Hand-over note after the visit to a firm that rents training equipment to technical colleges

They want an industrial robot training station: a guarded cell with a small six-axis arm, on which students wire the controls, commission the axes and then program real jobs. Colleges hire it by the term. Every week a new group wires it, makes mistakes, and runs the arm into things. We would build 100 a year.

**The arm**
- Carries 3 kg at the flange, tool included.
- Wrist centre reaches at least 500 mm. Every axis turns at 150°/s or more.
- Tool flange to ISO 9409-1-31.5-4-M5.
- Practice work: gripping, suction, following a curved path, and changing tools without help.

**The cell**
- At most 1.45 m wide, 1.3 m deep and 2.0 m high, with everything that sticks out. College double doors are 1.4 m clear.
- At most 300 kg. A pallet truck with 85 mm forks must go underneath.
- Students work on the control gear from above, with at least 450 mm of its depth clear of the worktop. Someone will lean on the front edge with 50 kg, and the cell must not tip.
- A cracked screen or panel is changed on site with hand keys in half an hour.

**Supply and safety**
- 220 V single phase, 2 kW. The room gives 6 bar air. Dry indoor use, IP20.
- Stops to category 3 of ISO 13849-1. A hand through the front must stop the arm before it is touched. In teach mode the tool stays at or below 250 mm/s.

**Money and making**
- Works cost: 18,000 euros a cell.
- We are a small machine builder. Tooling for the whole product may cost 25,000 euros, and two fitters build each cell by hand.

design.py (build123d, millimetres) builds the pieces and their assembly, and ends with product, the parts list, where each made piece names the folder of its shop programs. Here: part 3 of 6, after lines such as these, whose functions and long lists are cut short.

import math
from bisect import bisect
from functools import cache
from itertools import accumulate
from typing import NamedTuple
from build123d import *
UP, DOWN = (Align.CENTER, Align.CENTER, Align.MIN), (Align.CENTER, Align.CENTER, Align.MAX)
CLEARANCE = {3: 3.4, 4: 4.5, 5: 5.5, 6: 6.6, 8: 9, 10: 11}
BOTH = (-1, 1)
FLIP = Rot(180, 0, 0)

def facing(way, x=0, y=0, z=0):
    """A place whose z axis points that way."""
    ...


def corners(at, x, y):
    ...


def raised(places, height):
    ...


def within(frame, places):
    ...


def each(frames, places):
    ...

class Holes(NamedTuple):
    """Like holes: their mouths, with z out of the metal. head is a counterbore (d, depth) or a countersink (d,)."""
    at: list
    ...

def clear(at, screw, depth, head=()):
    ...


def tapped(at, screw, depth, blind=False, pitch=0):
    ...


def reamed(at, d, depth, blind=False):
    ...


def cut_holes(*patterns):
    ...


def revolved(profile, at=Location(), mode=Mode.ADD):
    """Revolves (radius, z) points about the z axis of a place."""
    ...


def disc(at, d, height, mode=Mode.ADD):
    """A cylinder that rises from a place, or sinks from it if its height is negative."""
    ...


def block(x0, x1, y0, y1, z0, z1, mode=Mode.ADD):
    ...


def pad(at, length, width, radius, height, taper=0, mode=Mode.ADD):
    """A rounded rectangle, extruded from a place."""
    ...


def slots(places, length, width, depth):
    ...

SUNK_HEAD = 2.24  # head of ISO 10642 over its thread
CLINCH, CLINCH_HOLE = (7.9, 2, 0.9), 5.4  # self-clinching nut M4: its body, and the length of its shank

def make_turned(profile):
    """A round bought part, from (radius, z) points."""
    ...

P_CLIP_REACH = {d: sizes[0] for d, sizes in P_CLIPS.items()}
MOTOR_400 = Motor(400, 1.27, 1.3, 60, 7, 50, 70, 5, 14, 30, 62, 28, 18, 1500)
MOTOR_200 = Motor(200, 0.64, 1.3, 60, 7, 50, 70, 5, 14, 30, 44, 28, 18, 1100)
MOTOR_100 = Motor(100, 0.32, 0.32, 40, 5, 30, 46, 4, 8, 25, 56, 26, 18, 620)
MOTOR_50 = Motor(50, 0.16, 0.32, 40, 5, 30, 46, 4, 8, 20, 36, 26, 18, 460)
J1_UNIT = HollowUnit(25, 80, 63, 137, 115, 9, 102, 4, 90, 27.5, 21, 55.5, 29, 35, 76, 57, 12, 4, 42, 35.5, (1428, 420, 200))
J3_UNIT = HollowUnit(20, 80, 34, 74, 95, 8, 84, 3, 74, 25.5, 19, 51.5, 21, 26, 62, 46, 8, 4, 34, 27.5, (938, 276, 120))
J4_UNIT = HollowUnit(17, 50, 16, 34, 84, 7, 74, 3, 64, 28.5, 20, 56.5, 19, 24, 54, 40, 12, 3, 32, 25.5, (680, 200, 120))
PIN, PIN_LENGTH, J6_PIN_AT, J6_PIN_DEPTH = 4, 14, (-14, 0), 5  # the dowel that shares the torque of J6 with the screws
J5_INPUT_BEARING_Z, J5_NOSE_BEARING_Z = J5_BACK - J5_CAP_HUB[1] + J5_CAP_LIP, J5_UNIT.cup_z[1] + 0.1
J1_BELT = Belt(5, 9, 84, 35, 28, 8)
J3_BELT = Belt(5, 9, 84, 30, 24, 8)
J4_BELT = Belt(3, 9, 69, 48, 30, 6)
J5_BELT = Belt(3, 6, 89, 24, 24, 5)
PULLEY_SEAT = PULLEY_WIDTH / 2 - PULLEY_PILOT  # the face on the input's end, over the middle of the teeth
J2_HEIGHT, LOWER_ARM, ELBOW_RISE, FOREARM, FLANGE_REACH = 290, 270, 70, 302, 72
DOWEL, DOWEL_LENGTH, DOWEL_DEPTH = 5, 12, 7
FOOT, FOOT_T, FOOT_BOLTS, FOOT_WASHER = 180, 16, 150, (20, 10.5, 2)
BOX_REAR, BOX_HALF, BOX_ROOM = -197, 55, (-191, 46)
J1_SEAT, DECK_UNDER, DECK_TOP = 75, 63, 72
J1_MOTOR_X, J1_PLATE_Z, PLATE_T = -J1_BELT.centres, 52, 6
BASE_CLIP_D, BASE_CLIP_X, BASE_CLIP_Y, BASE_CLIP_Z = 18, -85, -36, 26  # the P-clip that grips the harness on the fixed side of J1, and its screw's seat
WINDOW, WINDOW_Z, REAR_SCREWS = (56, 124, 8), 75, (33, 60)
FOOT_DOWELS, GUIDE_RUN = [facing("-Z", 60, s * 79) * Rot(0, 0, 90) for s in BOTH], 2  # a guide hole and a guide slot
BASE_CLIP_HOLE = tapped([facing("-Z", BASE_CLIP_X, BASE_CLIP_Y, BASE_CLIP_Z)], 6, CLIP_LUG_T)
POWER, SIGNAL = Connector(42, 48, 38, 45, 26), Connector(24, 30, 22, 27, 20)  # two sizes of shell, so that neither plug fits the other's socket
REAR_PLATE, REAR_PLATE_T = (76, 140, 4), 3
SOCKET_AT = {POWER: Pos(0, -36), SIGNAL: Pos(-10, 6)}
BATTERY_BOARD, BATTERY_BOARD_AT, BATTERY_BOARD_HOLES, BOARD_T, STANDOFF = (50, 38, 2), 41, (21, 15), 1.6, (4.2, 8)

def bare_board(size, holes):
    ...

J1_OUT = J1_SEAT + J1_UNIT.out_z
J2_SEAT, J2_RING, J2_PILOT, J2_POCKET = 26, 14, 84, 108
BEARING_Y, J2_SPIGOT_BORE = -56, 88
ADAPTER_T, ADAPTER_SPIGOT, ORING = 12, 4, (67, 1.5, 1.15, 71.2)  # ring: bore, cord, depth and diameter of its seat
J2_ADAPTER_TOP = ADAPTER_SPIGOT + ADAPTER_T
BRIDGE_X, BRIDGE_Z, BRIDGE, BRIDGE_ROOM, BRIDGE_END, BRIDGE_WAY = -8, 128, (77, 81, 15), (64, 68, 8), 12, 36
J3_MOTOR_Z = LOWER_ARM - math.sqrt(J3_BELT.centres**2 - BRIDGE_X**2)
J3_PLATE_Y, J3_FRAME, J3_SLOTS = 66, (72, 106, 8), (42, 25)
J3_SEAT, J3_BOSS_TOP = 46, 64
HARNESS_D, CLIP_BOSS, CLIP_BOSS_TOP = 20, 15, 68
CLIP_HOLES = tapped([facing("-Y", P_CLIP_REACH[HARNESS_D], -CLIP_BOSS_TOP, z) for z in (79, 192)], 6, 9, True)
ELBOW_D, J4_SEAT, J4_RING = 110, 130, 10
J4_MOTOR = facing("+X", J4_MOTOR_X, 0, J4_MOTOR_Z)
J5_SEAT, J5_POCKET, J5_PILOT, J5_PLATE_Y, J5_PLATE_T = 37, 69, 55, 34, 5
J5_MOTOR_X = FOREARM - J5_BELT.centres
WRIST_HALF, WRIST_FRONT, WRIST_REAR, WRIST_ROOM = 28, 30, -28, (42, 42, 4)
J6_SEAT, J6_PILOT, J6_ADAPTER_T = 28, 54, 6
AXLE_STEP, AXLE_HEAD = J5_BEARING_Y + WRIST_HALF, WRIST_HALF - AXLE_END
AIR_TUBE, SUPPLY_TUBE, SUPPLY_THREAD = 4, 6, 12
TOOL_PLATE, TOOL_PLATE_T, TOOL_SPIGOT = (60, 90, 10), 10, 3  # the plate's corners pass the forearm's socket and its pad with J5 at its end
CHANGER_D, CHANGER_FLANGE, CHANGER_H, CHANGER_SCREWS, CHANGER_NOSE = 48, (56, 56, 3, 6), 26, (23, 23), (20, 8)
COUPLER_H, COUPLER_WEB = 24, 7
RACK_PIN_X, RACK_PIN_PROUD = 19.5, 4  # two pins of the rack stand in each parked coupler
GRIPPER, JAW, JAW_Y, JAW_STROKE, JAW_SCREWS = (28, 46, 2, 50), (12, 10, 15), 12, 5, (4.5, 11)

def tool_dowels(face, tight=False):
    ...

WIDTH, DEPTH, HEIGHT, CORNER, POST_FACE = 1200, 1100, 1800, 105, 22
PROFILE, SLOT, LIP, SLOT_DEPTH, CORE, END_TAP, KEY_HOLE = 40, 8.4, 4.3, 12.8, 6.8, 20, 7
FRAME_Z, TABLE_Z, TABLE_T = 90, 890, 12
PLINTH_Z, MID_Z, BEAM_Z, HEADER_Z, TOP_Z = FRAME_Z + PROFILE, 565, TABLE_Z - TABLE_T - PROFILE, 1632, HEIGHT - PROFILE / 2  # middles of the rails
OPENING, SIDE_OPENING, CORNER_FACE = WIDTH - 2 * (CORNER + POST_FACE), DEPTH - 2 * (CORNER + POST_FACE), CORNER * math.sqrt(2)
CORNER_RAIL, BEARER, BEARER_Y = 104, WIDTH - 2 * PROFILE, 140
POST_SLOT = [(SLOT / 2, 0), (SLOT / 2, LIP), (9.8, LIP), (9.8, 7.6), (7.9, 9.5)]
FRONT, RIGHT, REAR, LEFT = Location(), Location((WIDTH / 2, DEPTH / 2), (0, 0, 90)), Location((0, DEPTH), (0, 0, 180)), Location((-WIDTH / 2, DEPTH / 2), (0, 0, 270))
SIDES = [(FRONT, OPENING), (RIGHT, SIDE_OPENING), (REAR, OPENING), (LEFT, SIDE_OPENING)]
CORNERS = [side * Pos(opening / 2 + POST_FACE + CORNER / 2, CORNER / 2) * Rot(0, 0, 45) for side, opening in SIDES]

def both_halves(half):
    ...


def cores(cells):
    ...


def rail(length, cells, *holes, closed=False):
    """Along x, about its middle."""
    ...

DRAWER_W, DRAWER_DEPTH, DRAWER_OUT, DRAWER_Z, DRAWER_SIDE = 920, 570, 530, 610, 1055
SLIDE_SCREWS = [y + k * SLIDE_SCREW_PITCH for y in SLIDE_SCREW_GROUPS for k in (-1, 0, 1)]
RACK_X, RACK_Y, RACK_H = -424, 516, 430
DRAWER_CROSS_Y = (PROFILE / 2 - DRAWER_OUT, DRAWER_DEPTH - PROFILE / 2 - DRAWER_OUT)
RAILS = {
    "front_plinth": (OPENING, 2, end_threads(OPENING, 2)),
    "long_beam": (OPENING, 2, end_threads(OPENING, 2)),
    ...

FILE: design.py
@cache
def make_corner_rail():
    return rail(*RAILS["corner_rail"])


@cache
def make_drawer_cross_rail():
    return rail(*RAILS["drawer_cross_rail"])


@cache
def make_drawer_side_rail():
    return rail(*RAILS["drawer_side_rail"])


@cache
def make_rack_post():
    return rail(*RAILS["rack_post"])


# The posts are a 45 degree profile, about its outer edge. A 5 mm key reaches the rails' screws through the cross holes.
POST_H, POST_MITRE, POST_CORE, POST_ROUND = HEIGHT - FRAME_Z, 22.5, 8.5, 20
KEY_HEIGHTS = [z + step - FRAME_Z for z, cells in ((PLINTH_Z, 2), (MID_Z, 1), (BEAM_Z, 2), (HEADER_Z, 1), (TOP_Z, 1)) for step in cores(cells)]


def on_mitre(distance):
    return -distance * math.sin(math.radians(POST_MITRE)), distance * math.cos(math.radians(POST_MITRE))


@cache
def post_section():
    mitre, inner = Plane.YZ.rotated((0, 0, POST_MITRE)), on_mitre(PROFILE / math.cos(math.radians(POST_MITRE)))
    with BuildSketch() as section:
        Polygon((0, 0), inner, (-POST_FACE, PROFILE), (-POST_FACE, 0), align=None)
        with Locations(Location((-POST_FACE, PROFILE / 2), (0, 0, -90))):
            both_halves(POST_SLOT)
        with Locations((-14, 4.8)):
            Circle(2.5, mode=Mode.SUBTRACT)
        mirror(about=mitre)
        fillet(section.vertices().sort_by_distance((0, 0))[0], POST_ROUND)
        with Locations(on_mitre(POST_CORE)):
            Circle(CORE / 2, mode=Mode.SUBTRACT)
        with Locations(on_mitre(POST_CORE + 10)):
            Circle(3, mode=Mode.SUBTRACT)
    return section.sketch


def post_holes(hand):
    """hand is 1 for the post on the right of a side, and -1 for its mirror image."""
    x, y = on_mitre(POST_CORE)
    return (tapped([facing("-Z", hand * x, y), facing("+Z", hand * x, y, POST_H)], 8, END_TAP),
            Holes([facing("-X" if hand > 0 else "+X", -hand * POST_FACE, PROFILE / 2, z) for z in KEY_HEIGHTS], KEY_HOLE, PROFILE))


@cache
def make_right_post():
    with BuildPart() as post:
        extrude(post_section(), amount=POST_H, dir=(0, 0, 1))
        cut_holes(*post_holes(1))
    return post.part


@cache
def make_left_post():
    with BuildPart() as post:
        add(mirror(make_right_post(), Plane.YZ, mode=Mode.PRIVATE))
    return post.part


def symmetric(half):
    return [*half, *[(-x, y) for x, y in half[::-1]]]


def flat(outline, t, *holes, z=0):
    """A plate from its corners."""
    with BuildPart() as plate:
        with BuildSketch(Plane.XY.offset(z)):
            Polygon(*outline, align=None)
        extrude(amount=t, dir=(0, 0, 1))
        cut_holes(*holes)
    return plate.part


def corner_outline(along, across):
    """Follows both sides of a corner of the frame."""
    along, across = along / math.sqrt(2), across / math.sqrt(2)
    return symmetric([(CORNER_FACE / 2, 0), (CORNER_FACE / 2 + along, along), (CORNER_FACE / 2 + along - across, along + across)])


def post_screws(z):
    x, y = on_mitre(POST_CORE)
    return [Pos(s * (CORNER_FACE / 2 + x), y, z) for s in BOTH]


FOOT_PLATE_T, CAP_PLATE_T, LEVELLING_AT = 10, 3, (-53, 57)
FOOT_PLATE_HOLES = clear(post_screws(FOOT_PLATE_T / 2), 8, FOOT_PLATE_T), clear([Pos(0, PROFILE / 2, FOOT_PLATE_T / 2)], 6, FOOT_PLATE_T), tapped([Pos(*LEVELLING_AT, FOOT_PLATE_T / 2)], 16, FOOT_PLATE_T)
CAP_PLATE_HOLES = clear(post_screws(CAP_PLATE_T), 8, CAP_PLATE_T), clear([Pos(0, PROFILE / 2, CAP_PLATE_T)], 6, CAP_PLATE_T)


@cache
def make_foot_plate():
    """About the middle of its thickness: two of the four are turned over."""
    return flat(corner_outline(65, 80), FOOT_PLATE_T, *FOOT_PLATE_HOLES, z=-FOOT_PLATE_T / 2)


@cache
def make_cap_plate():
    return flat(corner_outline(POST_FACE, PROFILE), CAP_PLATE_T, *CAP_PLATE_HOLES)


LEVELLING_H, LEVELLING_STUD, LEVELLING_D, LEVELLING_BALL, LOCK_NUT = 35, 80, 80, 21, 14.8


@cache
def make_levelling_stud():
    ball = 3 + LEVELLING_BALL / 2
    with BuildPart() as stud:
        disc(Pos(0, 0, LEVELLING_H), 16, LEVELLING_STUD)
        chamfer(stud.edges().group_by(Axis.Z)[-1], 1.2)
        with BuildSketch(Plane.XY.offset(LEVELLING_H)):
            RegularPolygon(12, 6, major_radius=False)
        extrude(amount=-9)
        disc(Pos(0, 0, ball), 12, LEVELLING_H - 9 - ball)
        with Locations((0, 0, ball)):
            Sphere(LEVELLING_BALL / 2)
    return stud.part


@cache
def make_levelling_base():
    with BuildPart() as base:
        revolved([(0, 0), (LEVELLING_D / 2, 0), (LEVELLING_D / 2, 4), (LEVELLING_D / 2 - 2, 5.5), (18, 14.3), (15, 18.5), (0, 18.5)])
        with Locations((0, 0, 3 + LEVELLING_BALL / 2)):
            Sphere(LEVELLING_BALL / 2 + 0.03, mode=Mode.SUBTRACT)
    return base.part


HAMMER_NUT, HAMMER_NECK, HAMMER_BEVEL = (7.8, 19, 5), 2.2, 2.5


@cache
def make_hammer_nut():
    """Drawn turned and tight, with the slot along x."""
    width, length, t = HAMMER_NUT
    with BuildPart() as nut:
        with BuildSketch(Plane.YZ):
            Polygon(*symmetric([(length / 2 - HAMMER_BEVEL, -t), (length / 2, HAMMER_BEVEL - t), (length / 2, 0), (width / 2, 0), (width / 2, HAMMER_NECK)]), align=None)
        extrude(amount=width / 2, both=True)
        fillet([e for e in nut.edges().filter_by(Axis.Z) if e.center().X * e.center().Y > 0 and e.center().Z > 0], 0.45 * width)
        with BuildSketch() as plan:
            Rectangle(width, length)
            fillet([v for v in plan.vertices() if v.X * v.Y > 0], 0.45 * width)
        extrude(amount=t, both=True, mode=Mode.INTERSECT)
        Hole(3)
    return nut.part


# ---------------------------------------------------------------- table and shelf, about the middle of the cell

ARM_Y, GROMMET_AT, GROMMET_D, TRACING_AT = 0, (-240, 385), 60, (17, -348)
TRACING, TRACING_H, TRACING_T, TRACING_WAVE, TRACING_SCREWS = (405, 167), (73, 118), 2, (63, 30, 80), (150, 50)  # the wave: its middle, slope and radii
INNER_CORNER = [(OPENING / 2 - 2, PROFILE + 2), (WIDTH / 2 - PROFILE - 2, CORNER + POST_FACE + 2)]  # clear of the posts
TABLE_ARM = Location((0, ARM_Y, TABLE_T), (0, 0, -90))
TABLE_SCREWS = [Pos(x, s * y, TABLE_T) for x, y in ((-400, DEPTH / 2 - PROFILE / 2), (0, DEPTH / 2 - PROFILE / 2), (400, DEPTH / 2 - PROFILE / 2), (-130, BEARER_Y), (130, BEARER_Y)) for s in BOTH]
TABLE_HOLES = (clear(TABLE_SCREWS, 6, TABLE_T, (SUNK_HEAD * 6,)), tapped(corners(TABLE_ARM, FOOT_BOLTS / 2, FOOT_BOLTS / 2), 10, TABLE_T),
               reamed([TABLE_ARM * Pos(at.position) for at in FOOT_DOWELS], DOWEL, TABLE_T), clear([Pos(RACK_X, RACK_Y - DEPTH / 2 + y, TABLE_T) for y in cores(2)], 8, TABLE_T),
               clear(corners(Pos(*TRACING_AT, TABLE_T), *TRACING_SCREWS), 4, TABLE_T))
SHELF_T, SHELF_FRONT, SHELF_SIDE = 2, 28, WIDTH / 2 - 10
SHELF_EARTH = clear([Pos(200, 450, SHELF_T)], 6, SHELF_T)
SHELF_HOLES = clear([at * Rot(0, 0, 90) for at in corners(Pos(0, 0, SHELF_T), WIDTH / 2 - PROFILE / 2, 330)], 6, SHELF_T)


def deck_outline(quarter):
    """From the corners at the front right, measured from the front."""
    return symmetric([(x, y - DEPTH / 2) for x, y in quarter] + [(x, DEPTH / 2 - y) for x, y in quarter[::-1]])


@cache
def make_table():
    return flat(deck_outline([(INNER_CORNER[0][0], 0), *INNER_CORNER]), TABLE_T, *TABLE_HOLES, Holes([Pos(*GROMMET_AT, TABLE_T)], GROMMET_D, TABLE_T))


@cache
def make_shelf():
    return flat(deck_outline([(INNER_CORNER[0][0], SHELF_FRONT), *INNER_CORNER, (SHELF_SIDE, INNER_CORNER[1][1])]), SHELF_T, SHELF_HOLES, SHELF_EARTH)


@cache
def make_grommet(d, t):
    r = d / 2
    return make_turned(((r - 2, -t - 4), (r - 0.5, -t - 4), (r + 0.5, -t - 1), (r + 0.5, -t - 0.1), (r - 0.1, -t - 0.1), (r - 0.1, 0), (r + 5, 0), (r + 4, 2), (r - 1, 2), (r - 2, 1)))


# ---------------------------------------------------------------- panels: x along the side, y up, z out of the cell

PANEL_T, PANEL_Z, PANEL_INSET = 1.5, (FRAME_Z + 2, BEAM_Z - 8), 60
MAIN_SWITCH_AT, BUTTON_HOLE, INLET_AT, AIR_SUPPLY_AT, EARTH_AT = (-330, 730), 22.3, (-400, 300), (300, 300), (-340, 300)
SWITCH_EARTH_AT, LEFT_EARTH_AT, FRAME_EARTH_X = (-385, 730), (-385, 220), 250
BREAKER_AT, BREAKER_WINDOW, BREAKER_BOX, BREAKER_WALL, BREAKER_GLAND = (-400, 450), (37, 51, 1), (64, 150, 6, 56), 2.5, (8.2, -28)  # the breaker is worked from behind, over the inlet
BREAKER_THREADS = tapped([Pos(s * 24, s * 67) for s in BOTH], 4, 10)
GUARD_T, GUARD_GAP, GUARD_Z, HOLDER_Z, HOLDER, HOLDER_SCREW, HOLDER_FACE = 5, 3, (TABLE_Z + 3, HEIGHT - PROFILE - 3), (963, 1663), (40, 26, 28), 31, 6
CORNER_OPENING, INFILL_T, STOP_BUTTON_Z, RESET_BUTTON_Z = CORNER_FACE - 2 * POST_FACE, 8, 1193, 1145
INFILL = (CORNER_OPENING - 2 * GUARD_GAP, FRAME_Z + 2 * PROFILE + GUARD_GAP, HEIGHT - PROFILE - GUARD_GAP)
INFILL_HOLDERS = [(1, 220), (-1, 620), (1, 1020), (-1, 1260), (1, 1490), (-1, 1720)]  # by turns on the two posts, so that a key reaches their screws
LEAD_HOLE, LEAD_SLOT = (668, 16), 8  # the slot lets the pendant's lead out at the infill's edge
PENDANT, PENDANT_Z, POCKET, POCKET_T, POCKET_SCREWS = (150, 250, 44), 715, (96, 66, 225, 70), 3, (865, 920)  # pocket: width, depth, back and lip
WASHER, TOOTHED_WASHER = (12, 6.4, 1.6), (11, 6.4, 0.7)  # ISO 7089 and DIN 6798, for M6
FLOOR_UNDER_HEAD = 7  # of the bought fittings that screw to the slots


def upright(side, inward=0):
    return side * Location(Plane.XZ.offset(-inward))


def rectangle(width, low, high):
    return symmetric([(width / 2, low), (width / 2, high)])


def through(spots, d, t):
    return Holes([Pos(*spot, t) for spot in spots], d, t)


def panel_screws(opening):
    return [(s * (opening / 2 - PANEL_INSET), z - PROFILE / 2) for s in BOTH for z in (PLINTH_Z, BEAM_Z)]


def lower_panel(opening, *holes):
    return flat(rectangle(opening, *PANEL_Z), PANEL_T, through(panel_screws(opening), CLEARANCE[6], PANEL_T), *(through([at], d, PANEL_T) for at, d in holes))


@cache
def make_left_panel():
    return lower_panel(SIDE_OPENING, (LEFT_EARTH_AT, CLEARANCE[6]))


@cache
def make_right_panel():
    return lower_panel(SIDE_OPENING, (MAIN_SWITCH_AT, BUTTON_HOLE), (SWITCH_EARTH_AT, CLEARANCE[6]))


@cache
def make_rear_panel():
    with BuildPart() as panel:
        add(lower_panel(OPENING, (INLET_AT, SIGNAL.thread + 0.3), (AIR_SUPPLY_AT, SUPPLY_THREAD + 0.3), (EARTH_AT, CLEARANCE[6])))
        pad(Pos(*BREAKER_AT), *BREAKER_WINDOW, PANEL_T, mode=Mode.SUBTRACT)
        disc(within(Pos(*BREAKER_AT), BREAKER_THREADS.at), CLEARANCE[4], PANEL_T, Mode.SUBTRACT)
    return panel.part


def infill(*holes):
    screws = [(s * (CORNER_OPENING / 2 - HOLDER_SCREW), z) for s, z in INFILL_HOLDERS]
    return flat(rectangle(*INFILL), INFILL_T, through(screws, 8, INFILL_T), *holes)


@cache
def make_infill():
    return infill()


@cache
def make_control_infill():
    with BuildPart() as strip:
        add(infill(through([(0, STOP_BUTTON_Z), (0, RESET_BUTTON_Z)], BUTTON_HOLE, INFILL_T), through([(0, z) for z in POCKET_SCREWS], CLEARANCE[6], INFILL_T), through([(0, LEAD_HOLE[0])], LEAD_HOLE[1], INFILL_T)))
        block(0, INFILL[0], LEAD_HOLE[0] - LEAD_SLOT / 2, LEAD_HOLE[0] + LEAD_SLOT / 2, 0, INFILL_T, Mode.SUBTRACT)
    return strip.part


def guard_holes(opening):
    """Wide, so that the sheet can grow with the warmth."""
    return through([(s * (opening / 2 - HOLDER_SCREW), z) for s in BOTH for z in HOLDER_Z], 8, GUARD_T)


def guard(opening):
    return flat(rectangle(opening - 2 * GUARD_GAP, *GUARD_Z), GUARD_T, guard_holes(opening))


@cache
def make_side_guard():
    return guard(SIDE_OPENING)


@cache
def make_rear_guard():
    return guard(OPENING)


def slot_screw_seat(at, height):
    """The hole of an M6 screw that holds a fitting on a slot."""
    disc(at, CLEARANCE[6], FLOOR_UNDER_HEAD, Mode.SUBTRACT)
    disc(at * Pos(0, 0, FLOOR_UNDER_HEAD), 11, height, Mode.SUBTRACT)


HOLDER_THREAD = tapped([facing("-Y", 0, HOLDER_FACE - PROFILE / 2, HOLDER_SCREW)], 6, 8)


@cache
def make_guard_holder():
    """Stands on a slot that runs along x. The guard lies on its -y face."""
    with BuildPart() as holder:
        pad(Pos(0, HOLDER_FACE + HOLDER[1] / 2 - PROFILE / 2), HOLDER[2], HOLDER[1], 3, HOLDER[0])
        slot_screw_seat(Location(), HOLDER[0])
        cut_holes(HOLDER_THREAD)
    return holder.part


def folded(path, t, radius, width, plane):
    """Sheet bent along the corners of its outer face, with the metal on the left of the path."""
    with BuildPart(mode=Mode.PRIVATE) as sheet:
        with BuildSketch(plane):
            with BuildLine():
                FilletPolyline(*path, radius=radius + t)
                offset(amount=t, side=Side.LEFT)
            make_face()
        extrude(amount=width / 2, both=True)
    add(sheet.part)


SIGN_H, SIGN_T, SIGN_EAR, SIGN_SCREWS = TOP_Z - HEADER_Z - PROFILE - 1, 2, 32, 30
SIGN_HOLES = clear([facing(way, s * (OPENING / 2 - SIGN_T), PROFILE / 2, z * SIGN_SCREWS) * Rot(0, 0, 90) for way, s in (("+X", -1), ("-X", 1)) for z in BOTH], 6, SIGN_T)


@cache
def make_sign():
    with BuildPart() as sign:
        folded([(-OPENING / 2, SIGN_EAR), (-OPENING / 2, 0), (OPENING / 2, 0), (OPENING / 2, SIGN_EAR)], SIGN_T, SIGN_T, SIGN_H, Plane.XY)
        cut_holes(SIGN_HOLES)
    return sign.part


POCKET_HOLES = clear([Pos(0, z - PENDANT_Z, POCKET_T) for z in POCKET_SCREWS], 6, POCKET_T)
POCKET_SLOT, PENDANT_LEAD, PENDANT_GLAND = 24, 40, (16, 25)  # the slot lets the lead out with the pendant


@cache
def make_pendant_pocket():
    """Its back lies on z = 0, and the pendant stands on y = 0."""
    width, depth, back, lip = POCKET
    with BuildPart() as pocket:
        folded([(lip, depth), (-POCKET_T, depth), (-POCKET_T, 0), (back, 0)], POCKET_T, POCKET_T, width, Plane.YZ)
        disc(facing("+Y", z=PENDANT_LEAD), POCKET_SLOT, -POCKET_T, Mode.SUBTRACT)
        block(-POCKET_SLOT / 2, POCKET_SLOT / 2, -POCKET_T, lip, PENDANT_LEAD, depth, Mode.SUBTRACT)
        cut_holes(POCKET_HOLES)
    return pocket.part


PENDANT_FACE = POCKET[1] - POCKET_T - 0.5
PENDANT_BROW = (120, 46, 20, 30)
PENDANT_STOP = Pos(34, PENDANT[1] - PENDANT_BROW[1] / 2 - 2, PENDANT_FACE + PENDANT_BROW[3] - 10)
MODE_SWITCH_AT, MODE_SWITCH, KEYWAY = Pos(-2 * PENDANT_STOP.position.X, 0) * PENDANT_STOP, (19, 5), (2, 8, 0.5)  # the lock that chooses teach or automatic


@cache
def make_pendant():
    width, height, t = PENDANT
    with BuildPart() as pendant:
        pad(Pos(0, height / 2, PENDANT_FACE - t), width, height, 26, t)
        fillet(pendant.edges().filter_by(Axis.Z, reverse=True), 9)
        pad(Pos(0, PENDANT_STOP.position.Y, PENDANT_FACE - 10), *PENDANT_BROW, 10)
        disc(MODE_SWITCH_AT, *MODE_SWITCH)
        pad(MODE_SWITCH_AT, *KEYWAY, MODE_SWITCH[1], mode=Mode.SUBTRACT)
        pad(Pos(0, 70, POCKET_T + 3.5), 80, 110, 20, PENDANT_FACE - t)  # the grip
        disc(facing("-Y", z=PENDANT_LEAD), *PENDANT_GLAND)
        pad(Pos(0, 140, PENDANT_FACE - 1), 112, 110, 3, 1, mode=Mode.SUBTRACT)  # the screen
    return pendant.part


@cache
def make_mushroom(d, height, thread):
    """The head of a panel button. thread is the length of its M22 body."""
    with BuildPart() as head:
        revolved([(0, 0), (14.5, 0), (14.5, 0.3 * height), (9, 0.3 * height), (9, height / 2), (d / 2, height / 2), (d / 2, 0.8 * height), (0.3 * d, height), (0, height)])
        if thread:
            disc(Location(), 22, -thread)
    return head.part


CONTACT_BLOCK, BUTTON_THREAD = (30, 38, 2, 42), 16


@cache
def make_contact_block():
    """Screws on a button's body from behind the panel, which is z = 0."""
    with BuildPart() as contacts:
        pad(Location(), *CONTACT_BLOCK)
        disc(Location(), 22, BUTTON_THREAD, Mode.SUBTRACT)
    return contacts.part


@cache
def make_switch_knob():
    with BuildPart() as knob:
        pad(Location(), 64, 64, 5, 9)
        disc(Location(), 44, 24)
        pad(Location(), 12, 52, 5, 38)
        disc(Location(), 22, -BUTTON_THREAD + 4)
    return knob.part


CURTAIN, CURTAIN_Z, CURTAIN_CAP, CURTAIN_WINDOW, CURTAIN_TAIL = (35, 45), (957, 1611), 20, (18, 1.5), 34


def curtain_body(x0, x1):
    """Along a slot that runs along x."""
    pad(facing("+X", x0, 0, CURTAIN[0] / 2), *CURTAIN[::-1], 4, x1 - x0)


def curtain_window(mode):
    block(CURTAIN_CAP + 1, CURTAIN_Z[1] - CURTAIN_Z[0] - CURTAIN_CAP - 1, -CURTAIN_WINDOW[0] / 2, CURTAIN_WINDOW[0] / 2, CURTAIN[0] - CURTAIN_WINDOW[1], CURTAIN[0], mode)


@cache
def make_curtain_bar():
    with BuildPart() as bar:
        curtain_body(CURTAIN_CAP, CURTAIN_Z[1] - CURTAIN_Z[0] - CURTAIN_CAP)
        curtain_window(Mode.SUBTRACT)
    return bar.part


@cache
def make_curtain_window():
    with BuildPart() as window:
        curtain_window(Mode.ADD)
    return window.part


@cache
def make_curtain_cap(tail):
    """About its screw. The lower one stands on a bracket."""
    with BuildPart() as cap:
        curtain_body(tail - CURTAIN_CAP / 2, tail + CURTAIN_CAP / 2)
        if tail:
            pad(Pos(tail / 2 - 5, 0), tail + 10, 20, 4, FLOOR_UNDER_HEAD)
        slot_screw_seat(Location(), CURTAIN[0])
    return cap.part


# ================================================================ the drawer, drawn fully out; x and y as in the cell

SLIDE_T, SLIDE_H, SLIDE_Z, SLIDE_RUNNER, SLIDE_END = OPENING / 2 - DRAWER_W / 2, 70, 625, 480, 42
SLIDE_FIXINGS = [facing("-X", 0, y, s * 20) * Rot(0, 0, 90) for y in (PROFILE / 2, DEPTH - PROFILE / 2) for s in BOTH]
SLIDE_THREADS = tapped([facing("-X", -SLIDE_T, y, s * (SLIDE_Z - DRAWER_Z)) for y in SLIDE_SCREWS for s in BOTH], 4, 10)

def slide_runner(length, play, mode):
    block(-10 - play, -2 + play, SLIDE_END, SLIDE_END + length, 4 - SLIDE_H / 2 - play, SLIDE_H / 2 - 4 + play, mode)
    block(-SLIDE_T, -10, SLIDE_END, SLIDE_END + length, -24 - 10 * play, 24 + 10 * play, mode)


@cache
def make_slide_rail():
    """Its back lies on x = 0."""
    with BuildPart() as slide:
        block(1 - SLIDE_T, 0, 4, DEPTH - 4, -SLIDE_H / 2, SLIDE_H / 2)
        slide_runner(SLIDE_RUNNER + DRAWER_OUT, 0.05, Mode.SUBTRACT)
        for at in SLIDE_FIXINGS:
            slot_screw_seat(at, SLIDE_T)
    return slide.part


@cache
def make_slide_runner():
    with BuildPart() as runner:
        slide_runner(SLIDE_RUNNER, 0, Mode.ADD)
        cut_holes(SLIDE_THREADS)
    return runner.part


HANDLE_X, HANDLE_HOLES, HANDLE = 205, 110, (22, 20, 50)  # section and reach


@cache
def make_handle():
    width, t, reach = HANDLE
    with BuildPart() as handle:
        with BuildSketch(Plane.XZ) as outline:
            Polygon(*symmetric([(HANDLE_HOLES / 2 - width / 2, reach - 14), (HANDLE_HOLES / 2 - width / 2, 0), (HANDLE_HOLES / 2 + width / 2, 0), (HANDLE_HOLES / 2 + width / 2, reach)]), align=None)
            fillet(outline.vertices().filter_by(lambda v: v.Y > 1), 9)
        extrude(amount=t / 2, both=True)
        for s in BOTH:
            slot_screw_seat(Pos(s * HANDLE_HOLES / 2, 0), reach)
    return handle.part


SLOT_CAP, SLOT_CAP_X = (20, 1.5), DRAWER_W / 2 - PROFILE - 20


@cache
def make_slot_cap():
    """Its foot snaps behind the lips of a slot that runs along x."""
    half = SLOT / 2
    with BuildPart() as cap:
        disc(Location(), *SLOT_CAP)
        with BuildSketch(Plane.YZ):
            Polygon((half - 0.05, 0), (half - 0.05, -LIP - 0.05), (half + 0.4, -LIP - 0.05), (half - 0.6, -LIP - 2.5), (half - 1.2, -LIP - 2.5), (half - 1.2, 0), align=None)
            mirror(about=Plane.YZ)
        extrude(amount=5, both=True)
    return cap.part


PLATE_Z, DRAWER_PLATE_T = DRAWER_Z + PROFILE / 2, 2
DECK_Z = PLATE_Z + DRAWER_PLATE_T
DUCT, DUCT_WALL, DUCT_PITCH, DUCT_SLOT, LID_SKIRT = 40, 1.5, 12, (6, 7, 31), 6  # slot: width, bottom and top
DUCT_X, DIVIDER_X, MIDDLE_Y = DRAWER_W / 2 - PROFILE / 2, -38, -285
DUCT_LENGTHS = {"Long": DRAWER_W, "Side": DRAWER_DEPTH - 2 * DUCT, "Middle": DUCT_X - DIVIDER_X - DUCT}
DUCT_SCREWS = {"Long": {6: (-380, 0, 380)}, "Side": {6: (-190, 190), 4: (-170, 170)}, "Middle": {4: (-170, 170)}}  # holes in the floor, by screw
DRAWER_MID = sum(DRAWER_CROSS_Y) / 2
DUCTS = {"Long": [Pos(0, y, DECK_Z) for y in DRAWER_CROSS_Y], "Side": [Pos(x, DRAWER_MID, DECK_Z) * Rot(0, 0, 90) for x in (-DUCT_X, DUCT_X, DIVIDER_X)], "Middle": [Pos((DUCT_X + DIVIDER_X) / 2, MIDDLE_Y, DECK_Z)]}
DIN_RAIL, DIN_X, DIN_Y, DIN_SCREWS = (35, 7.5, 1, 27), (-10, 414), (-400, -140), (-190, 190)  # EN 60715 top hat rail: width, height, metal, hat
DIN_RAILS = [Pos(sum(DIN_X) / 2, y, DECK_Z) for y in DIN_Y]
DRIVE, DRIVE_AT, DRIVE_STEP, DRIVE_SCREWS, DRIVE_PLUG, DRIVE_PLUG_PITCH = (330, 325, 73), (-240, -202), (55, 36), ((-150, 174), (150, 174), (-150, -229), (150, -229)), (34, 18, 20), 52
DRIVE_PLUGS = [Pos((k - 2.5) * DRIVE_PLUG_PITCH, -DRIVE[1] / 2 - DRIVE_STEP[0] / 2 + 6, DRIVE_STEP[1]) for k in range(6)]


def duct_screws(kind, which, screw):
    return [DUCTS[kind][k] * Pos(x, 0, DUCT_WALL) for k in which for x in DUCT_SCREWS[kind][screw]]


OUTER_DUCT_SCREWS, INNER_DUCT_SCREWS = duct_screws("Long", (0, 1), 6) + duct_screws("Side", (0, 1), 6), duct_screws("Side", (2,), 4) + duct_screws("Middle", (0,), 4)
DIN_RAIL_SCREWS = [at * Pos(x, 0, DIN_RAIL[2]) for at in DIN_RAILS for x in DIN_SCREWS]
DRIVE_FIXINGS = [Pos(*DRIVE_AT, DECK_Z) * Pos(x, y, 2) for x, y in DRIVE_SCREWS]


def on_plate(places):
    return [Pos(at.position.X, at.position.Y, DRAWER_PLATE_T) for at in places]


DRAWER_PLATE_HOLES = clear(on_plate(OUTER_DUCT_SCREWS), 6, DRAWER_PLATE_T), Holes(on_plate(INNER_DUCT_SCREWS + DIN_RAIL_SCREWS + DRIVE_FIXINGS), CLINCH_HOLE, DRAWER_PLATE_T)
DRAWER_EARTH = clear([Pos(3, -335, DRAWER_PLATE_T)], 6, DRAWER_PLATE_T)


@cache
def make_drawer_plate():
    return flat(rectangle(DRAWER_W - 2, -DRAWER_OUT, DRAWER_DEPTH - DRAWER_OUT), DRAWER_PLATE_T, *DRAWER_PLATE_HOLES, DRAWER_EARTH)


def duct_slots(length):
    count = int(length / DUCT_PITCH) - 1
    return [(k - (count - 1) / 2) * DUCT_PITCH for k in range(count)]


@cache
def make_duct(kind):
    length, half, top = DUCT_LENGTHS[kind], DUCT / 2, DUCT - DUCT_WALL
    with BuildPart() as duct:
        with BuildSketch(Plane.YZ):
            Polygon(*symmetric([(half, 0), (half, DUCT - LID_SKIRT - 0.2), (half - 2.4, DUCT - LID_SKIRT - 0.2), (half - 2.4, top - 3), (half - 1.6, top - 3), (half - 1.6, top), (half - 3.6, top), (half - 3.6, DUCT - LID_SKIRT - 1.7),
                                (half - DUCT_WALL, DUCT - LID_SKIRT - 1.7), (half - DUCT_WALL, DUCT_WALL)]), align=None)
        extrude(amount=length / 2, both=True)
        with Locations(*[(x, 0, DUCT_SLOT[1]) for x in duct_slots(length)]):
            Box(DUCT_SLOT[0], DUCT, DUCT_SLOT[2] - DUCT_SLOT[1], align=UP, mode=Mode.SUBTRACT)
        for screw, spots in DUCT_SCREWS[kind].items():
            disc([Pos(x, 0) for x in spots], CLEARANCE[screw], DUCT_WALL, Mode.SUBTRACT)
    return duct.part


@cache
def make_duct_lid(kind):
    half, top = DUCT / 2, DUCT - DUCT_WALL
    with BuildPart() as lid:
        with BuildSketch(Plane.YZ):
            Polygon(*symmetric([(half - DUCT_WALL, top), (half - DUCT_WALL, top - 3.05), (half - 2.3, top - 3.05), (half - 1.2, DUCT - LID_SKIRT), (half, DUCT - LID_SKIRT), (half, DUCT)]), align=None)
        extrude(amount=(DUCT_LENGTHS[kind] - 1) / 2, both=True)
    return lid.part


@cache
def make_din_rail():
    width, height, t, hat = DIN_RAIL
    with BuildPart() as top_hat:
        with BuildSketch(Plane.YZ):
            Polygon(*symmetric([(hat / 2, 0), (hat / 2, height - t), (width / 2, height - t), (width / 2, height), (hat / 2 - t, height), (hat / 2 - t, t)]), align=None)
        extrude(amount=(DIN_X[1] - DIN_X[0]) / 2, both=True)
        disc([Pos(x, 0) for x in DIN_SCREWS], CLEARANCE[4], t, Mode.SUBTRACT)
    return top_hat.part


class Module(NamedTuple):
    """What clips on a top hat rail: the rail, where it starts, and how many stand side by side."""
    rail: int
    x: float
    count: int
    width: float
    length: float
    height: float
    shoulder: float  # height of its terminals at both ends
    poles: int

    @property
    def places(self):
        return [Pos(self.x + (k + 0.5) * self.width, DIN_Y[self.rail], DECK_Z + DIN_RAIL[1]) for k in range(self.count)]


MODULES = {
    "Pendant terminals": Module(1, 12, 1, 30, 62, 42, 32, 5),
    "Controller": Module(1, 45, 1, 66, 116, 92, 86, 3),
    "I/O module": Module(1, 111, 4, 22, 110, 88, 80, 2),
    "PLC": Module(1, 199, 2, 40, 110, 90, 82, 3),
    "Safety relay": Module(1, 281, 3, 22, 116, 98, 78, 3),
    "Power supply": Module(1, 349, 1, 58, 116, 94, 90, 5),
    "Earth terminal": Module(0, 0, 3, 6, 60, 40, 30, 1),
    "Live terminal": Module(0, 20, 1, 12, 60, 40, 30, 2),
    "Neutral terminal": Module(0, 32, 1, 12, 60, 40, 30, 2),
    "Contactor": Module(0, 46, 2, 27, 82, 56, 42, 3),
    "Fuse block": Module(0, 102, 1, 42, 72, 50, 34, 7),
    "Terminal strip": Module(0, 144, 1, 54, 62, 42, 32, 9),
    "Brake selector": Module(0, 252, 1, 44, 62, 50, 36, 8),
}
BREAKER = Module(0, 0, 1, 36, 82, 58, 42, 2)
BREAKER_SEAT = BREAKER_WALL + DIN_RAIL[1] - BREAKER_BOX[3]
CARRIER, CARRIER_X, CARRIER_H, INTERFACE_BOARD, INTERFACE_HOLES = (110, 80, 3), 355, 12, (102, 72, 2), (47, 32)
BOARD_TERMINALS, BOARD_SUPPLY_X, BOARD_SIGNAL_X = 28, -34, 14  # the two rows of terminals, and the middles of the rear ones
CARRIER_THREADS = tapped(corners(Pos(0, 0, CARRIER_H), *INTERFACE_HOLES), 3, 8)


def rail_clip(width):
    half, t = DIN_RAIL[0] / 2, DIN_RAIL[2]
    with BuildSketch(Plane.YZ, mode=Mode.PRIVATE) as hooks:
        Polygon((half + 0.05, 0), (half + 0.05, -t - 0.05), (half - 0.5, -t - 0.05), (half + 0.6, -4), (half + 1.6, -4), (half + 1.6, 0), align=None)
        mirror(about=Plane.YZ)
    extrude(hooks.sketch, amount=width / 2, both=True)


@cache
def make_module(name):
    module = MODULES.get(name, BREAKER)
    width, half, pitch = module.width - 0.4, module.length / 2, module.width / module.poles
    with BuildPart() as case:
        with BuildSketch(Plane.YZ):
            Polygon(*symmetric([(half, 0), (half, module.shoulder), (half - 16, module.shoulder), (half - 18, module.height)]), align=None)
        extrude(amount=width / 2, both=True)
        rail_clip(width)
        with Locations((0, 0, module.shoulder)), GridLocations(pitch, module.length - 16, module.poles, 2):
            Cylinder(2, 8, mode=Mode.SUBTRACT)  # terminal screws
        if name == "Power supply":
            with Locations(facing("-Y", 0, -half, 52)), GridLocations(7, 7, 7, 10):
                Cylinder(2, 3, mode=Mode.SUBTRACT)  # perforated
        elif module.height > BREAKER.height:
            with Locations((0, -half, 58)), GridLocations(pitch, 0, module.poles, 1):
                Box(3, 3, 36, mode=Mode.SUBTRACT)  # vents
        elif name == "Brake selector":
            disc(Pos(0, 0, module.height), 22, 12)  # its knob, with a pointer
            block(-1, 1, 0, 10, module.height + 12, module.height + 13)
    return case.part


@cache
def make_breaker_box():
    """Its open side lies on the rear panel, which is z = 0."""
    (width, length, radius, depth), (rail_width, _, t, hat) = BREAKER_BOX, DIN_RAIL
    with BuildPart() as box:
        pad(Location(), width, length, radius, -depth)
        pad(Location(), width - 2 * BREAKER_WALL, length - 2 * BREAKER_WALL, radius - BREAKER_WALL, BREAKER_WALL - depth, mode=Mode.SUBTRACT)
        disc(BREAKER_THREADS.at, 12, -depth)
        block(-width / 3, width / 3, -hat / 2, hat / 2, -depth, BREAKER_SEAT)
        block(-width / 3, width / 3, -rail_width / 2, rail_width / 2, BREAKER_SEAT - t, BREAKER_SEAT)
        disc([facing(way, 0, s * length / 2, BREAKER_GLAND[1]) for way, s in (("-Y", -1), ("+Y", 1))], BREAKER_GLAND[0], -BREAKER_WALL, Mode.SUBTRACT)
        cut_holes(BREAKER_THREADS)
    return box.part


SUPPLY_FACE = (46, 70, 3, 2)


@cache
def make_supply_face():
    with BuildPart() as face:
        pad(Location(), *SUPPLY_FACE)
    return face.part


@cache
def make_board_carrier():
    with BuildPart() as carrier:
        pad(Location(), *CARRIER, CARRIER_H + BOARD_T)
        pad(Pos(0, 0, 3), CARRIER[0] - 5, CARRIER[1] - 5, 2, CARRIER_H, mode=Mode.SUBTRACT)
        disc(raised(CARRIER_THREADS.at, -CARRIER_H), 7, CARRIER_H)
        rail_clip(60)
        cut_holes(CARRIER_THREADS)
    return carrier.part


@cache
def make_interface_board():
    return bare_board(INTERFACE_BOARD, INTERFACE_HOLES)


DRIVE_SOCKETS = [(-95, -85), (-30, -85), (70, -75), (135, -70), (95, 140)]
SAFETY_PLUG_AT, SAFETY_PLUG = (20, 135), (26, 14, 1, 12)
DRIVE_OUTLETS = [(-120, 125), (-75, 60)]  # network and encoders


@cache
def make_drive():
    width, length, height = DRIVE
    with BuildPart() as drive:
        pad(Location(), width, length, 3, height)
        block(-width / 2, width / 2, -length / 2 - DRIVE_STEP[0], 3 - length / 2, 0, DRIVE_STEP[1])
        block(-width / 2, width / 2, DRIVE_SCREWS[2][1] - 8, DRIVE_SCREWS[0][1] + 8, 0, 2)
        disc([Pos(*at) for at in DRIVE_SCREWS], CLEARANCE[4], 2, Mode.SUBTRACT)
        with Locations(*[(*at, height) for at in DRIVE_SOCKETS]):
            Box(20, 20, 24, mode=Mode.SUBTRACT)
        with Locations((0, length / 2, 30)), GridLocations(10, 0, 28, 1):
            Box(4, 6, 36, mode=Mode.SUBTRACT)  # vents
    return drive.part


@cache
def make_drive_plug():
    width, t, height = DRIVE_PLUG
    with BuildPart() as plug:
        pad(Location(), width, t, 1, height)
        with Locations((0, 4, height)), GridLocations(7.6, 0, 4, 1):
            Cylinder(2, 6, mode=Mode.SUBTRACT)
    return plug.part


@cache
def make_safety_plug():
    with BuildPart() as plug:
        pad(Location(), *SAFETY_PLUG)
    return plug.part


@cache
def make_data_plug():
    with BuildPart() as plug:
        pad(Location(), 22, 16, 3, 26, 6)
    return plug.part


def eared_box(length, width, height, t):
    """A bought unit with two ears, for a slot that runs along x."""
    with BuildPart() as unit:
        pad(Location(), length, width, 3, height)
        pad(Location(), length + 32, 18, 4, t)
        disc([Pos(s * (length / 2 + 8), 0) for s in BOTH], CLEARANCE[6], t, Mode.SUBTRACT)
    return unit.part


EAR_T = 3
MOTOR_CONNECTOR, MOTOR_CONNECTOR_X = (90, 40, 60), -330


@cache
def make_motor_connector():
    return eared_box(*MOTOR_CONNECTOR, EAR_T)


# ================================================================ the practice units on the table

RACK_PLATE, RACK_PLATE_T, RACK_TOOLS, RACK_SLOT = (200, 170, 6), 10, (60, 58), 25
RACK_SLOT_RUN = 50
RACK_SLOTS = [at * Rot(0, 0, 90) for at in corners(Pos(0, 0, RACK_PLATE_T), RACK_TOOLS[0], RACK_TOOLS[1] + RACK_SLOT_RUN / 2)]  # the arm lifts a tool off its pins, and draws it out along y
RACK_STATIONS = [at * Rot(0, 0, 180 * (at.position.Y < 0)) for at in corners(Pos(0, 0, RACK_PLATE_T), *RACK_TOOLS)]
GRIPPER_STATION, GRIPPER_SLOT = Pos(RACK_PLATE[0] / 2 - CHANGER_D / 2, 0, RACK_PLATE_T) * Rot(0, 0, -90), (GRIPPER[0] + 1, 2 * (GRIPPER[1] + 2), 3)  # empty while the arm holds the gripper
RACK_PIN_HOLES = reamed(each([*RACK_STATIONS, GRIPPER_STATION], [Pos(s * RACK_PIN_X, 0) for s in BOTH]), PIN - 0.02, RACK_PLATE_T)
RACK_HOLES = clear([Pos(0, y, RACK_PLATE_T) for y in cores(2)], 8, RACK_PLATE_T, (SUNK_HEAD * 8,))
STEM_D, PEN_STEM, SUCTION_STEM, PEN, PEN_STUD = 24, 118, 232, (16, 45), 12
SUCTION_PLATE, SUCTION_PLATE_T, CUP_X, CUP = (110, 26, 4), 8, 42, (20, 14)
SUCTION_HOLES = clear([Pos(0, 0, SUCTION_PLATE_T)], 8, SUCTION_PLATE_T), tapped([Pos(s * CUP_X, 0, SUCTION_PLATE_T) for s in BOTH], 5, SUCTION_PLATE_T), tool_dowels(Pos(0, 0, SUCTION_PLATE_T))
REGULATOR, REGULATOR_Z, VALVES, VALVES_Z = (44, 40, 56), 1020, (70, 38, 30), 1040
KNOB_AT = facing("+X", REGULATOR[0] / 2, 0, 36)
WORKPIECE_D, WORKPIECE_BORE, WORKPIECE_H = 48, 40, (32, 55)
WORKPIECE_RECESS = 10  # the fingers grip its wall, and a suction cup seals on its floor
WORKPIECES = [(-391, 131), (-411, 295), (-415, 402)], [(-427, 240)]


@cache
def make_rack_plate():
    with BuildPart() as plate:
        pad(Location(), *RACK_PLATE, RACK_PLATE_T)
        slots(RACK_SLOTS, RACK_SLOT_RUN, RACK_SLOT, RACK_PLATE_T)
        pad(GRIPPER_STATION * Pos(0, GRIPPER_SLOT[1] / 4), *GRIPPER_SLOT, -RACK_PLATE_T, mode=Mode.SUBTRACT)
        cut_holes(RACK_HOLES, RACK_PIN_HOLES)
    return plate.part


def stem_section(length):
    r = STEM_D / 2
    return [(0, -length), (r - 1, -length), (r, 1 - length), (r, -1), (r - 1, 0), (0, 0)]


STEM_THREAD = tapped([Location()], 8, 16, True)
STEM_DOWELS = tool_dowels(Location(), True), tool_dowels(facing("-Z", z=-SUCTION_STEM), True)


def stem(length, *holes):
    with BuildPart() as rod:
        revolved(stem_section(length))
        cut_holes(STEM_THREAD, STEM_THREAD._replace(at=[facing("-Z", z=-length)]), *holes)
    return rod.part


@cache
def make_pen_stem():
    return stem(PEN_STEM)


@cache
def make_suction_stem():
    return stem(SUCTION_STEM, *STEM_DOWELS)


@cache
def make_pen():
    d, length = PEN
    return make_turned(((0, -length), (1.5, -length), (d / 2, 12 - length), (d / 2, 0), (4, 0), (4, PEN_STUD - 0.6), (3.4, PEN_STUD), (0, PEN_STUD)))


@cache
def make_suction_plate():
    with BuildPart() as plate:
        pad(Location(), *SUCTION_PLATE, SUCTION_PLATE_T)
        cut_holes(*SUCTION_HOLES)
    return plate.part


@cache
def make_suction_cup():
    d, height = CUP
    return make_turned(((1, 3.5), (2.5, 3.5), (2.5, 0), (4.5, 0), (4.5, 5 - height), (d / 2, 1 - height), (d / 2, -height), (1, 3 - height)))


@cache
def make_regulator():
    with BuildPart() as regulator:
        add(eared_box(*REGULATOR, EAR_T))
        disc(KNOB_AT, 10, -10, Mode.SUBTRACT)
    return regulator.part


@cache
def make_regulator_knob():
    return make_turned(((0, -9), (5, -9), (5, 0), (12, 0), (12, 8), (20, 8), (20, 34), (17, 38), (3, 38), (3, 58), (0, 58)))


@cache
def make_valves():
    return eared_box(*VALVES, EAR_T)


def workpiece_section(height):
    r, bore_r = WORKPIECE_D / 2, WORKPIECE_BORE / 2
    return [(r - 1, 0), (r, 1), (r, height - 1), (r - 1, height), (bore_r + 1, height), (bore_r, height - 1), (bore_r, height - WORKPIECE_RECESS), (0, height - WORKPIECE_RECESS), (0, 0)]


def workpiece(height):
    with BuildPart() as cup:
        revolved(workpiece_section(height))
    return cup.part


@cache
def make_short_workpiece():
    return workpiece(WORKPIECE_H[0])


@cache
def make_tall_workpiece():
    return workpiece(WORKPIECE_H[1])


def tracing_wave():
    """The underside of the waved top, in x and z."""
    (middle, slope, radius), (low, high) = TRACING_WAVE, (h - TRACING_T for h in TRACING_H)
    half = (high - low) / 2 / math.tan(math.radians(slope))
    points = [(-TRACING[0] / 2, low), (middle - half, low), (middle + half, high), (TRACING[0] / 2, high)]
    return FilletPolyline(*points, radius=radius)


TRACING_HOLES = Holes(corners(Pos(0, 0, TRACING_T), *TRACING_SCREWS), CLINCH_HOLE, TRACING_T)


@cache
def make_tracing_top():
    with BuildPart() as top:
        with BuildSketch(Plane.XZ):
            with BuildLine():
                tracing_wave()
                offset(amount=TRACING_T, side=Side.LEFT)
            make_face()
        extrude(amount=TRACING[1] / 2, both=True)
    return top.part


@cache
def make_tracing_trough():
    length, width = TRACING
    with BuildPart() as trough:
        folded([(-width / 2, TRACING_H[1]), (-width / 2, 0), (width / 2, 0), (width / 2, TRACING_H[1])], TRACING_T, TRACING_T, length, Plane.YZ)
        with BuildSketch(Plane.XZ):
            with BuildLine():
                wave = tracing_wave()
                Polyline(wave @ 0, (-length / 2, 0), (length / 2, 0), wave @ 1)
            make_face()
        extrude(amount=width / 2, both=True, mode=Mode.INTERSECT)
        cut_holes(TRACING_HOLES)
    return trough.part


# ================================================================ where the pieces stand

TABLE = Pos(0, DEPTH / 2, TABLE_Z - TABLE_T)
ARM = TABLE * TABLE_ARM
J1_POSE = -7
TURNED = ARM * Rot(0, 0, J1_POSE)
SWING = TURNED * Pos(0, 0, J1_OUT)
J2 = TURNED * Pos(0, 0, J2_HEIGHT)
J3 = J2 * Pos(0, 0, LOWER_ARM)
J4 = J3 * Pos(0, 0, ELBOW_RISE)
WRIST = J4 * Pos(FOREARM, 0, 0)
FLANGE = WRIST * facing("+X", FLANGE_REACH)
BACK = ARM * facing("-X", BOX_REAR, 0, WINDOW_Z)

# the seats of the reducers
J1_AT = ARM * Pos(0, 0, J1_SEAT)
J2_MOTOR = J2 * facing("+Y", y=J2_SEAT - ADAPTER_SPIGOT)
J2_AT = J2_MOTOR * Pos(0, 0, J2_ADAPTER_TOP) * Rot(0, 0, 22.5)
J3_AT = J3 * facing("-Y", y=J3_SEAT)
J4_AT = J4 * facing("+X", J4_SEAT)
J5_AT = WRIST * facing("-Y", y=J5_SEAT)
J6_MOTOR = WRIST * facing("+X", J6_SEAT)
J6_AT = J6_MOTOR * Pos(0, 0, J6_ADAPTER_T)


def belt_plane(seat, unit, toward):
    return seat * Pos(0, 0, unit.in_z - PULLEY_SEAT) * Rot(0, 0, toward)


def keyed_to(pulley, motor):
    """A shaft at that place, turned so that its key lies in the pulley's keyway."""
    return Location(Plane(motor.position, x_dir=pulley.x_axis.direction, z_dir=motor.z_axis.direction))


J5_BELT_Y = 53.75
J1_BELT_AT, J4_BELT_AT = belt_plane(J1_AT, J1_UNIT, 180), belt_plane(J4_AT, J4_UNIT, 90)
J3_BELT_AT = belt_plane(J3_AT, J3_UNIT, math.degrees(math.atan2(J3_MOTOR_Z - LOWER_ARM, BRIDGE_X)))
J5_BELT_AT = WRIST * facing("+Y", y=J5_BELT_Y) * Rot(0, 0, 180)
J1_PULLEY, J3_PULLEY, J4_PULLEY, J5_PULLEY = J1_BELT_AT * J1_BELT.pulley(False), J3_BELT_AT * J3_BELT.pulley(False), J4_BELT_AT * J4_BELT.pulley(False), J5_BELT_AT * J5_BELT.pulley(False)
J1_PINION, J3_PINION, J4_PINION, J5_PINION = J1_BELT_AT * J1_BELT.pulley(True) * FLIP, J3_BELT_AT * J3_BELT.pulley(True), J4_BELT_AT * J4_BELT.pulley(True), J5_BELT_AT * J5_BELT.pulley(True)
J1_MOTOR = ARM * Pos(J1_MOTOR_X, 0, J1_PLATE_Z + PLATE_T) * FLIP
J3_MOTOR = J2 * facing("+Y", BRIDGE_X, J3_PLATE_Y, J3_MOTOR_Z) * Rot(0, 0, 90)
J4_MOTOR_AT = J3 * J4_MOTOR
J5_MOTOR = J4 * facing("+Y", J5_MOTOR_X, J5_PLATE_Y)
J5_INPUT = keyed_to(J5_PULLEY, J5_AT)
J5_INPUT_BEARING_AT, J5_NOSE_BEARING_AT = J5_AT * Pos(0, 0, J5_INPUT_BEARING_Z), J5_AT * Pos(0, 0, J5_NOSE_BEARING_Z)
# Each motor is turned on its seat so that its sockets look toward the harness.
MOTORS = {joint: (size, seat * Rot(0, 0, turn)) for joint, size, seat, turn in (("J1", MOTOR_400, J1_MOTOR, 90), ("J2", MOTOR_400, J2_MOTOR, 0), ("J3", MOTOR_200, J3_MOTOR, 90),
                                                                               ("J4", MOTOR_100, J4_MOTOR_AT, 180), ("J5", MOTOR_50, J5_MOTOR, 90), ("J6", MOTOR_50, J6_MOTOR, 90))}
CASE = {joint: at for joint, (_, at) in MOTORS.items()}
STUB_AXLE = WRIST * facing("+Y", y=-WRIST_HALF)
J2_BEARING_AT, J3_BEARING_AT, J5_BEARING_AT = J2 * facing("-Y", y=BEARING_Y), J3 * facing("-Y", y=BEARING_Y), STUB_AXLE * Pos(0, 0, AXLE_STEP)
BATTERY_AT = BACK * Pos(0, BATTERY_BOARD_AT, REAR_PLATE_T - STANDOFF[1]) * FLIP
ARM_SOCKETS = {connector: BACK * at * Pos(0, 0, REAR_PLATE_T) for connector, at in SOCKET_AT.items()}
ARM_COVERS, FOREARM_COVERS = [J2, J2 * Rot(0, 0, 180)], [J4, J4 * FLIP]

CHANGER = FLANGE * Pos(0, 0, TOOL_PLATE_T)
GRIPPER_AT = CHANGER * Pos(0, 0, CHANGER_H + COUPLER_H)
GRIPPER_COUPLER = GRIPPER_AT * Rot(0, 180, 0)
JAWS = [GRIPPER_AT * Rot(0, 0, turn) * Pos(0, JAW_Y, GRIPPER[3]) for turn in (0, 180)]
FINGERS = [at * Pos(0, JAW[1] / 2) for at in JAWS]

RACK = Pos(RACK_X, RACK_Y, TABLE_Z + RACK_H)
PARKED = within(RACK, RACK_STATIONS)
PEN_AT, *SUCTION_AT = PARKED
SUCTION_PLATES = [at * Pos(0, 0, -SUCTION_STEM - SUCTION_PLATE_T) for at in SUCTION_AT]
REGULATOR_AT = facing("-X", RACK_X - PROFILE / 2, RACK_Y - PROFILE / 2, REGULATOR_Z) * Rot(0, 0, 90)
VALVES_AT = facing("+X", RACK_X + PROFILE / 2, RACK_Y + PROFILE / 2, VALVES_Z) * Rot(0, 0, 90)
TRACING_UNIT = TABLE * Pos(*TRACING_AT, TABLE_T)

CONTROLS = upright(CORNERS[3], HOLDER_FACE)
POCKET_AT = CONTROLS * Pos(0, PENDANT_Z, INFILL_T)
RIGHT_PANEL, REAR_PANEL, LEFT_PANEL = (upright(side) for side in (RIGHT, REAR, LEFT))
BREAKER_PLACE = REAR_PANEL * Pos(*BREAKER_AT)
GUARD_HOLDERS = [side * Location(Plane((s * opening / 2, PROFILE / 2, z), x_dir=(0, 0, s), z_dir=(-s, 0, 0))) for side, opening in SIDES[1:] for s in BOTH for z in HOLDER_Z]
CORNER_HOLDERS = [at * Location(Plane((s * CORNER_OPENING / 2, PROFILE / 2, z), x_dir=(0, 0, s), z_dir=(-s, 0, 0))) for at in CORNERS for s, z in INFILL_HOLDERS]
POCKET_BACKS = [CONTROLS * Pos(0, z) * FLIP for z in POCKET_SCREWS]
SHELF = Pos(0, DEPTH / 2, PLINTH_Z + PROFILE)
AIR_SUPPLY = REAR_PANEL * Pos(*AIR_SUPPLY_AT, PANEL_T)
EARTH_POINTS = [*[panel * Pos(*at) * FLIP for panel, at in ((REAR_PANEL, EARTH_AT), (RIGHT_PANEL, SWITCH_EARTH_AT), (LEFT_PANEL, LEFT_EARTH_AT))],
                SHELF * SHELF_EARTH.at[0], Pos(0, 0, PLATE_Z) * DRAWER_EARTH.at[0]]
FRAME_EARTH = Pos(FRAME_EARTH_X, DEPTH - PROFILE / 2, PLINTH_Z + PROFILE)
SIGN_AT = Pos(0, 0, (HEADER_Z + TOP_Z) / 2)
SLIDES = [Pos(OPENING / 2, 0, SLIDE_Z), Pos(-OPENING / 2, 0, SLIDE_Z) * Rot(0, 180, 0)]
CURTAINS = [Location(Plane((s * OPENING / 2, PROFILE / 2, CURTAIN_Z[0]), x_dir=(0, 0, 1), z_dir=(-s, 0, 0))) for s in BOTH]
CARRIER_AT = Pos(CARRIER_X, DIN_Y[0], DECK_Z + DIN_RAIL[1])
DRIVE_PLACE = Pos(*DRIVE_AT, DECK_Z)
SAFETY_PLUG_PLACE = DRIVE_PLACE * Pos(*SAFETY_PLUG_AT, DRIVE[2])
MOTOR_CONNECTOR_AT = facing("+Y", MOTOR_CONNECTOR_X, DRAWER_DEPTH - DRAWER_OUT, DRAWER_Z)
FOOT_PLATES = [at * Pos(0, 0, FRAME_Z - FOOT_PLATE_T / 2) * Rot(0, 180 * (k % 2), 0) for k, at in enumerate(CORNERS)]
FEET = [Pos((at * Pos(*LEVELLING_AT)).position.X, (at * Pos(*LEVELLING_AT)).position.Y) for at in FOOT_PLATES]


class Clip(NamedTuple):
    """A P-clip. Its screw's x axis lies along the slot, if it stands on one."""
    d: int
    body: str
    screw: Location
    turn: int = 0

    @property
    def at(self):
        return self.screw * Rot(0, 0, self.turn) * Pos(-P_CLIP_REACH[self.d], 0)


UNDER_BEAMS, REAR_BEARER = BEAM_Z - PROFILE, DEPTH / 2 + BEARER_Y
LOOP_X = {"mains": 300, "signals": -20, "encoder": -230, "motors": -290}  # where the drawer's leads hang
CLIPS = {
    **{name: Clip(d, "frame", facing("-Z", s * (WIDTH - PROFILE) / 2, y, UNDER_BEAMS) * Rot(0, 0, 90), -90 * s)
       for name, d, s, y in (("inlet", 12, 1, 860), ("right front", 15, 1, 340), ("right rear", 15, 1, 620), ("left front", 15, -1, 300), ("left rear", 15, -1, 620))},
    "post": Clip(12, "frame", facing("-Y", (WIDTH - PROFILE) / 2, DEPTH - CORNER - POST_FACE, 680) * Rot(0, 0, 90), -90),
    "left bearer": Clip(12, "frame", facing("+Y", -380, REAR_BEARER + PROFILE / 2, BEAM_Z - PROFILE / 2), -90),
    **{name: Clip(d, "frame", facing("-Z", LOOP_X[name] + P_CLIP_REACH[d], REAR_BEARER, UNDER_BEAMS)) for name, d in (("mains", 8), ("signals", 12), ("encoder", 8), ("motors", 12))},
    **{f"drawer {name}": Clip(d, "drawer", facing("+Y", LOOP_X[name] + P_CLIP_REACH[d], DRAWER_DEPTH - DRAWER_OUT, DRAWER_Z)) for name, d in (("mains", 8), ("signals", 12), ("encoder", 8))},
    **{f"harness {k}": Clip(HARNESS_D, "lower arm", J2 * at) for k, at in enumerate(CLIP_HOLES.at, 1)},
    "base": Clip(BASE_CLIP_D, "base", ARM * BASE_CLIP_HOLE.at[0], 90),
}
CLIP_COPIES = {name: [f"P-clip {clip.d} {part}-{[key for key in CLIPS if CLIPS[key].d == clip.d].index(name) + 1}" for part in ("band", "liner")] for name, clip in CLIPS.items()}
TIE_AT = {"J2": 87, "J4": 62, "J5": 55}  # behind the motor's face


def rail_at(side, z):
    return side * Pos(0, PROFILE / 2, z)


def dowel_at(mouth, depth=DOWEL_LENGTH / 2):
    return mouth * Pos(0, 0, -depth)


def behind(frame, holes):
    """Where heads bear at the far end of through holes."""
    return [frame * at * Pos(0, 0, -holes.depth) * FLIP for at in holes.at]


AT = {
    "Right post": [side * Pos(opening / 2 + POST_FACE, 0, FRAME_Z) for side, opening in SIDES],
    "Left post": [side * Pos(-opening / 2 - POST_FACE, 0, FRAME_Z) for side, opening in SIDES],
    "Front plinth": [rail_at(FRONT, PLINTH_Z)],
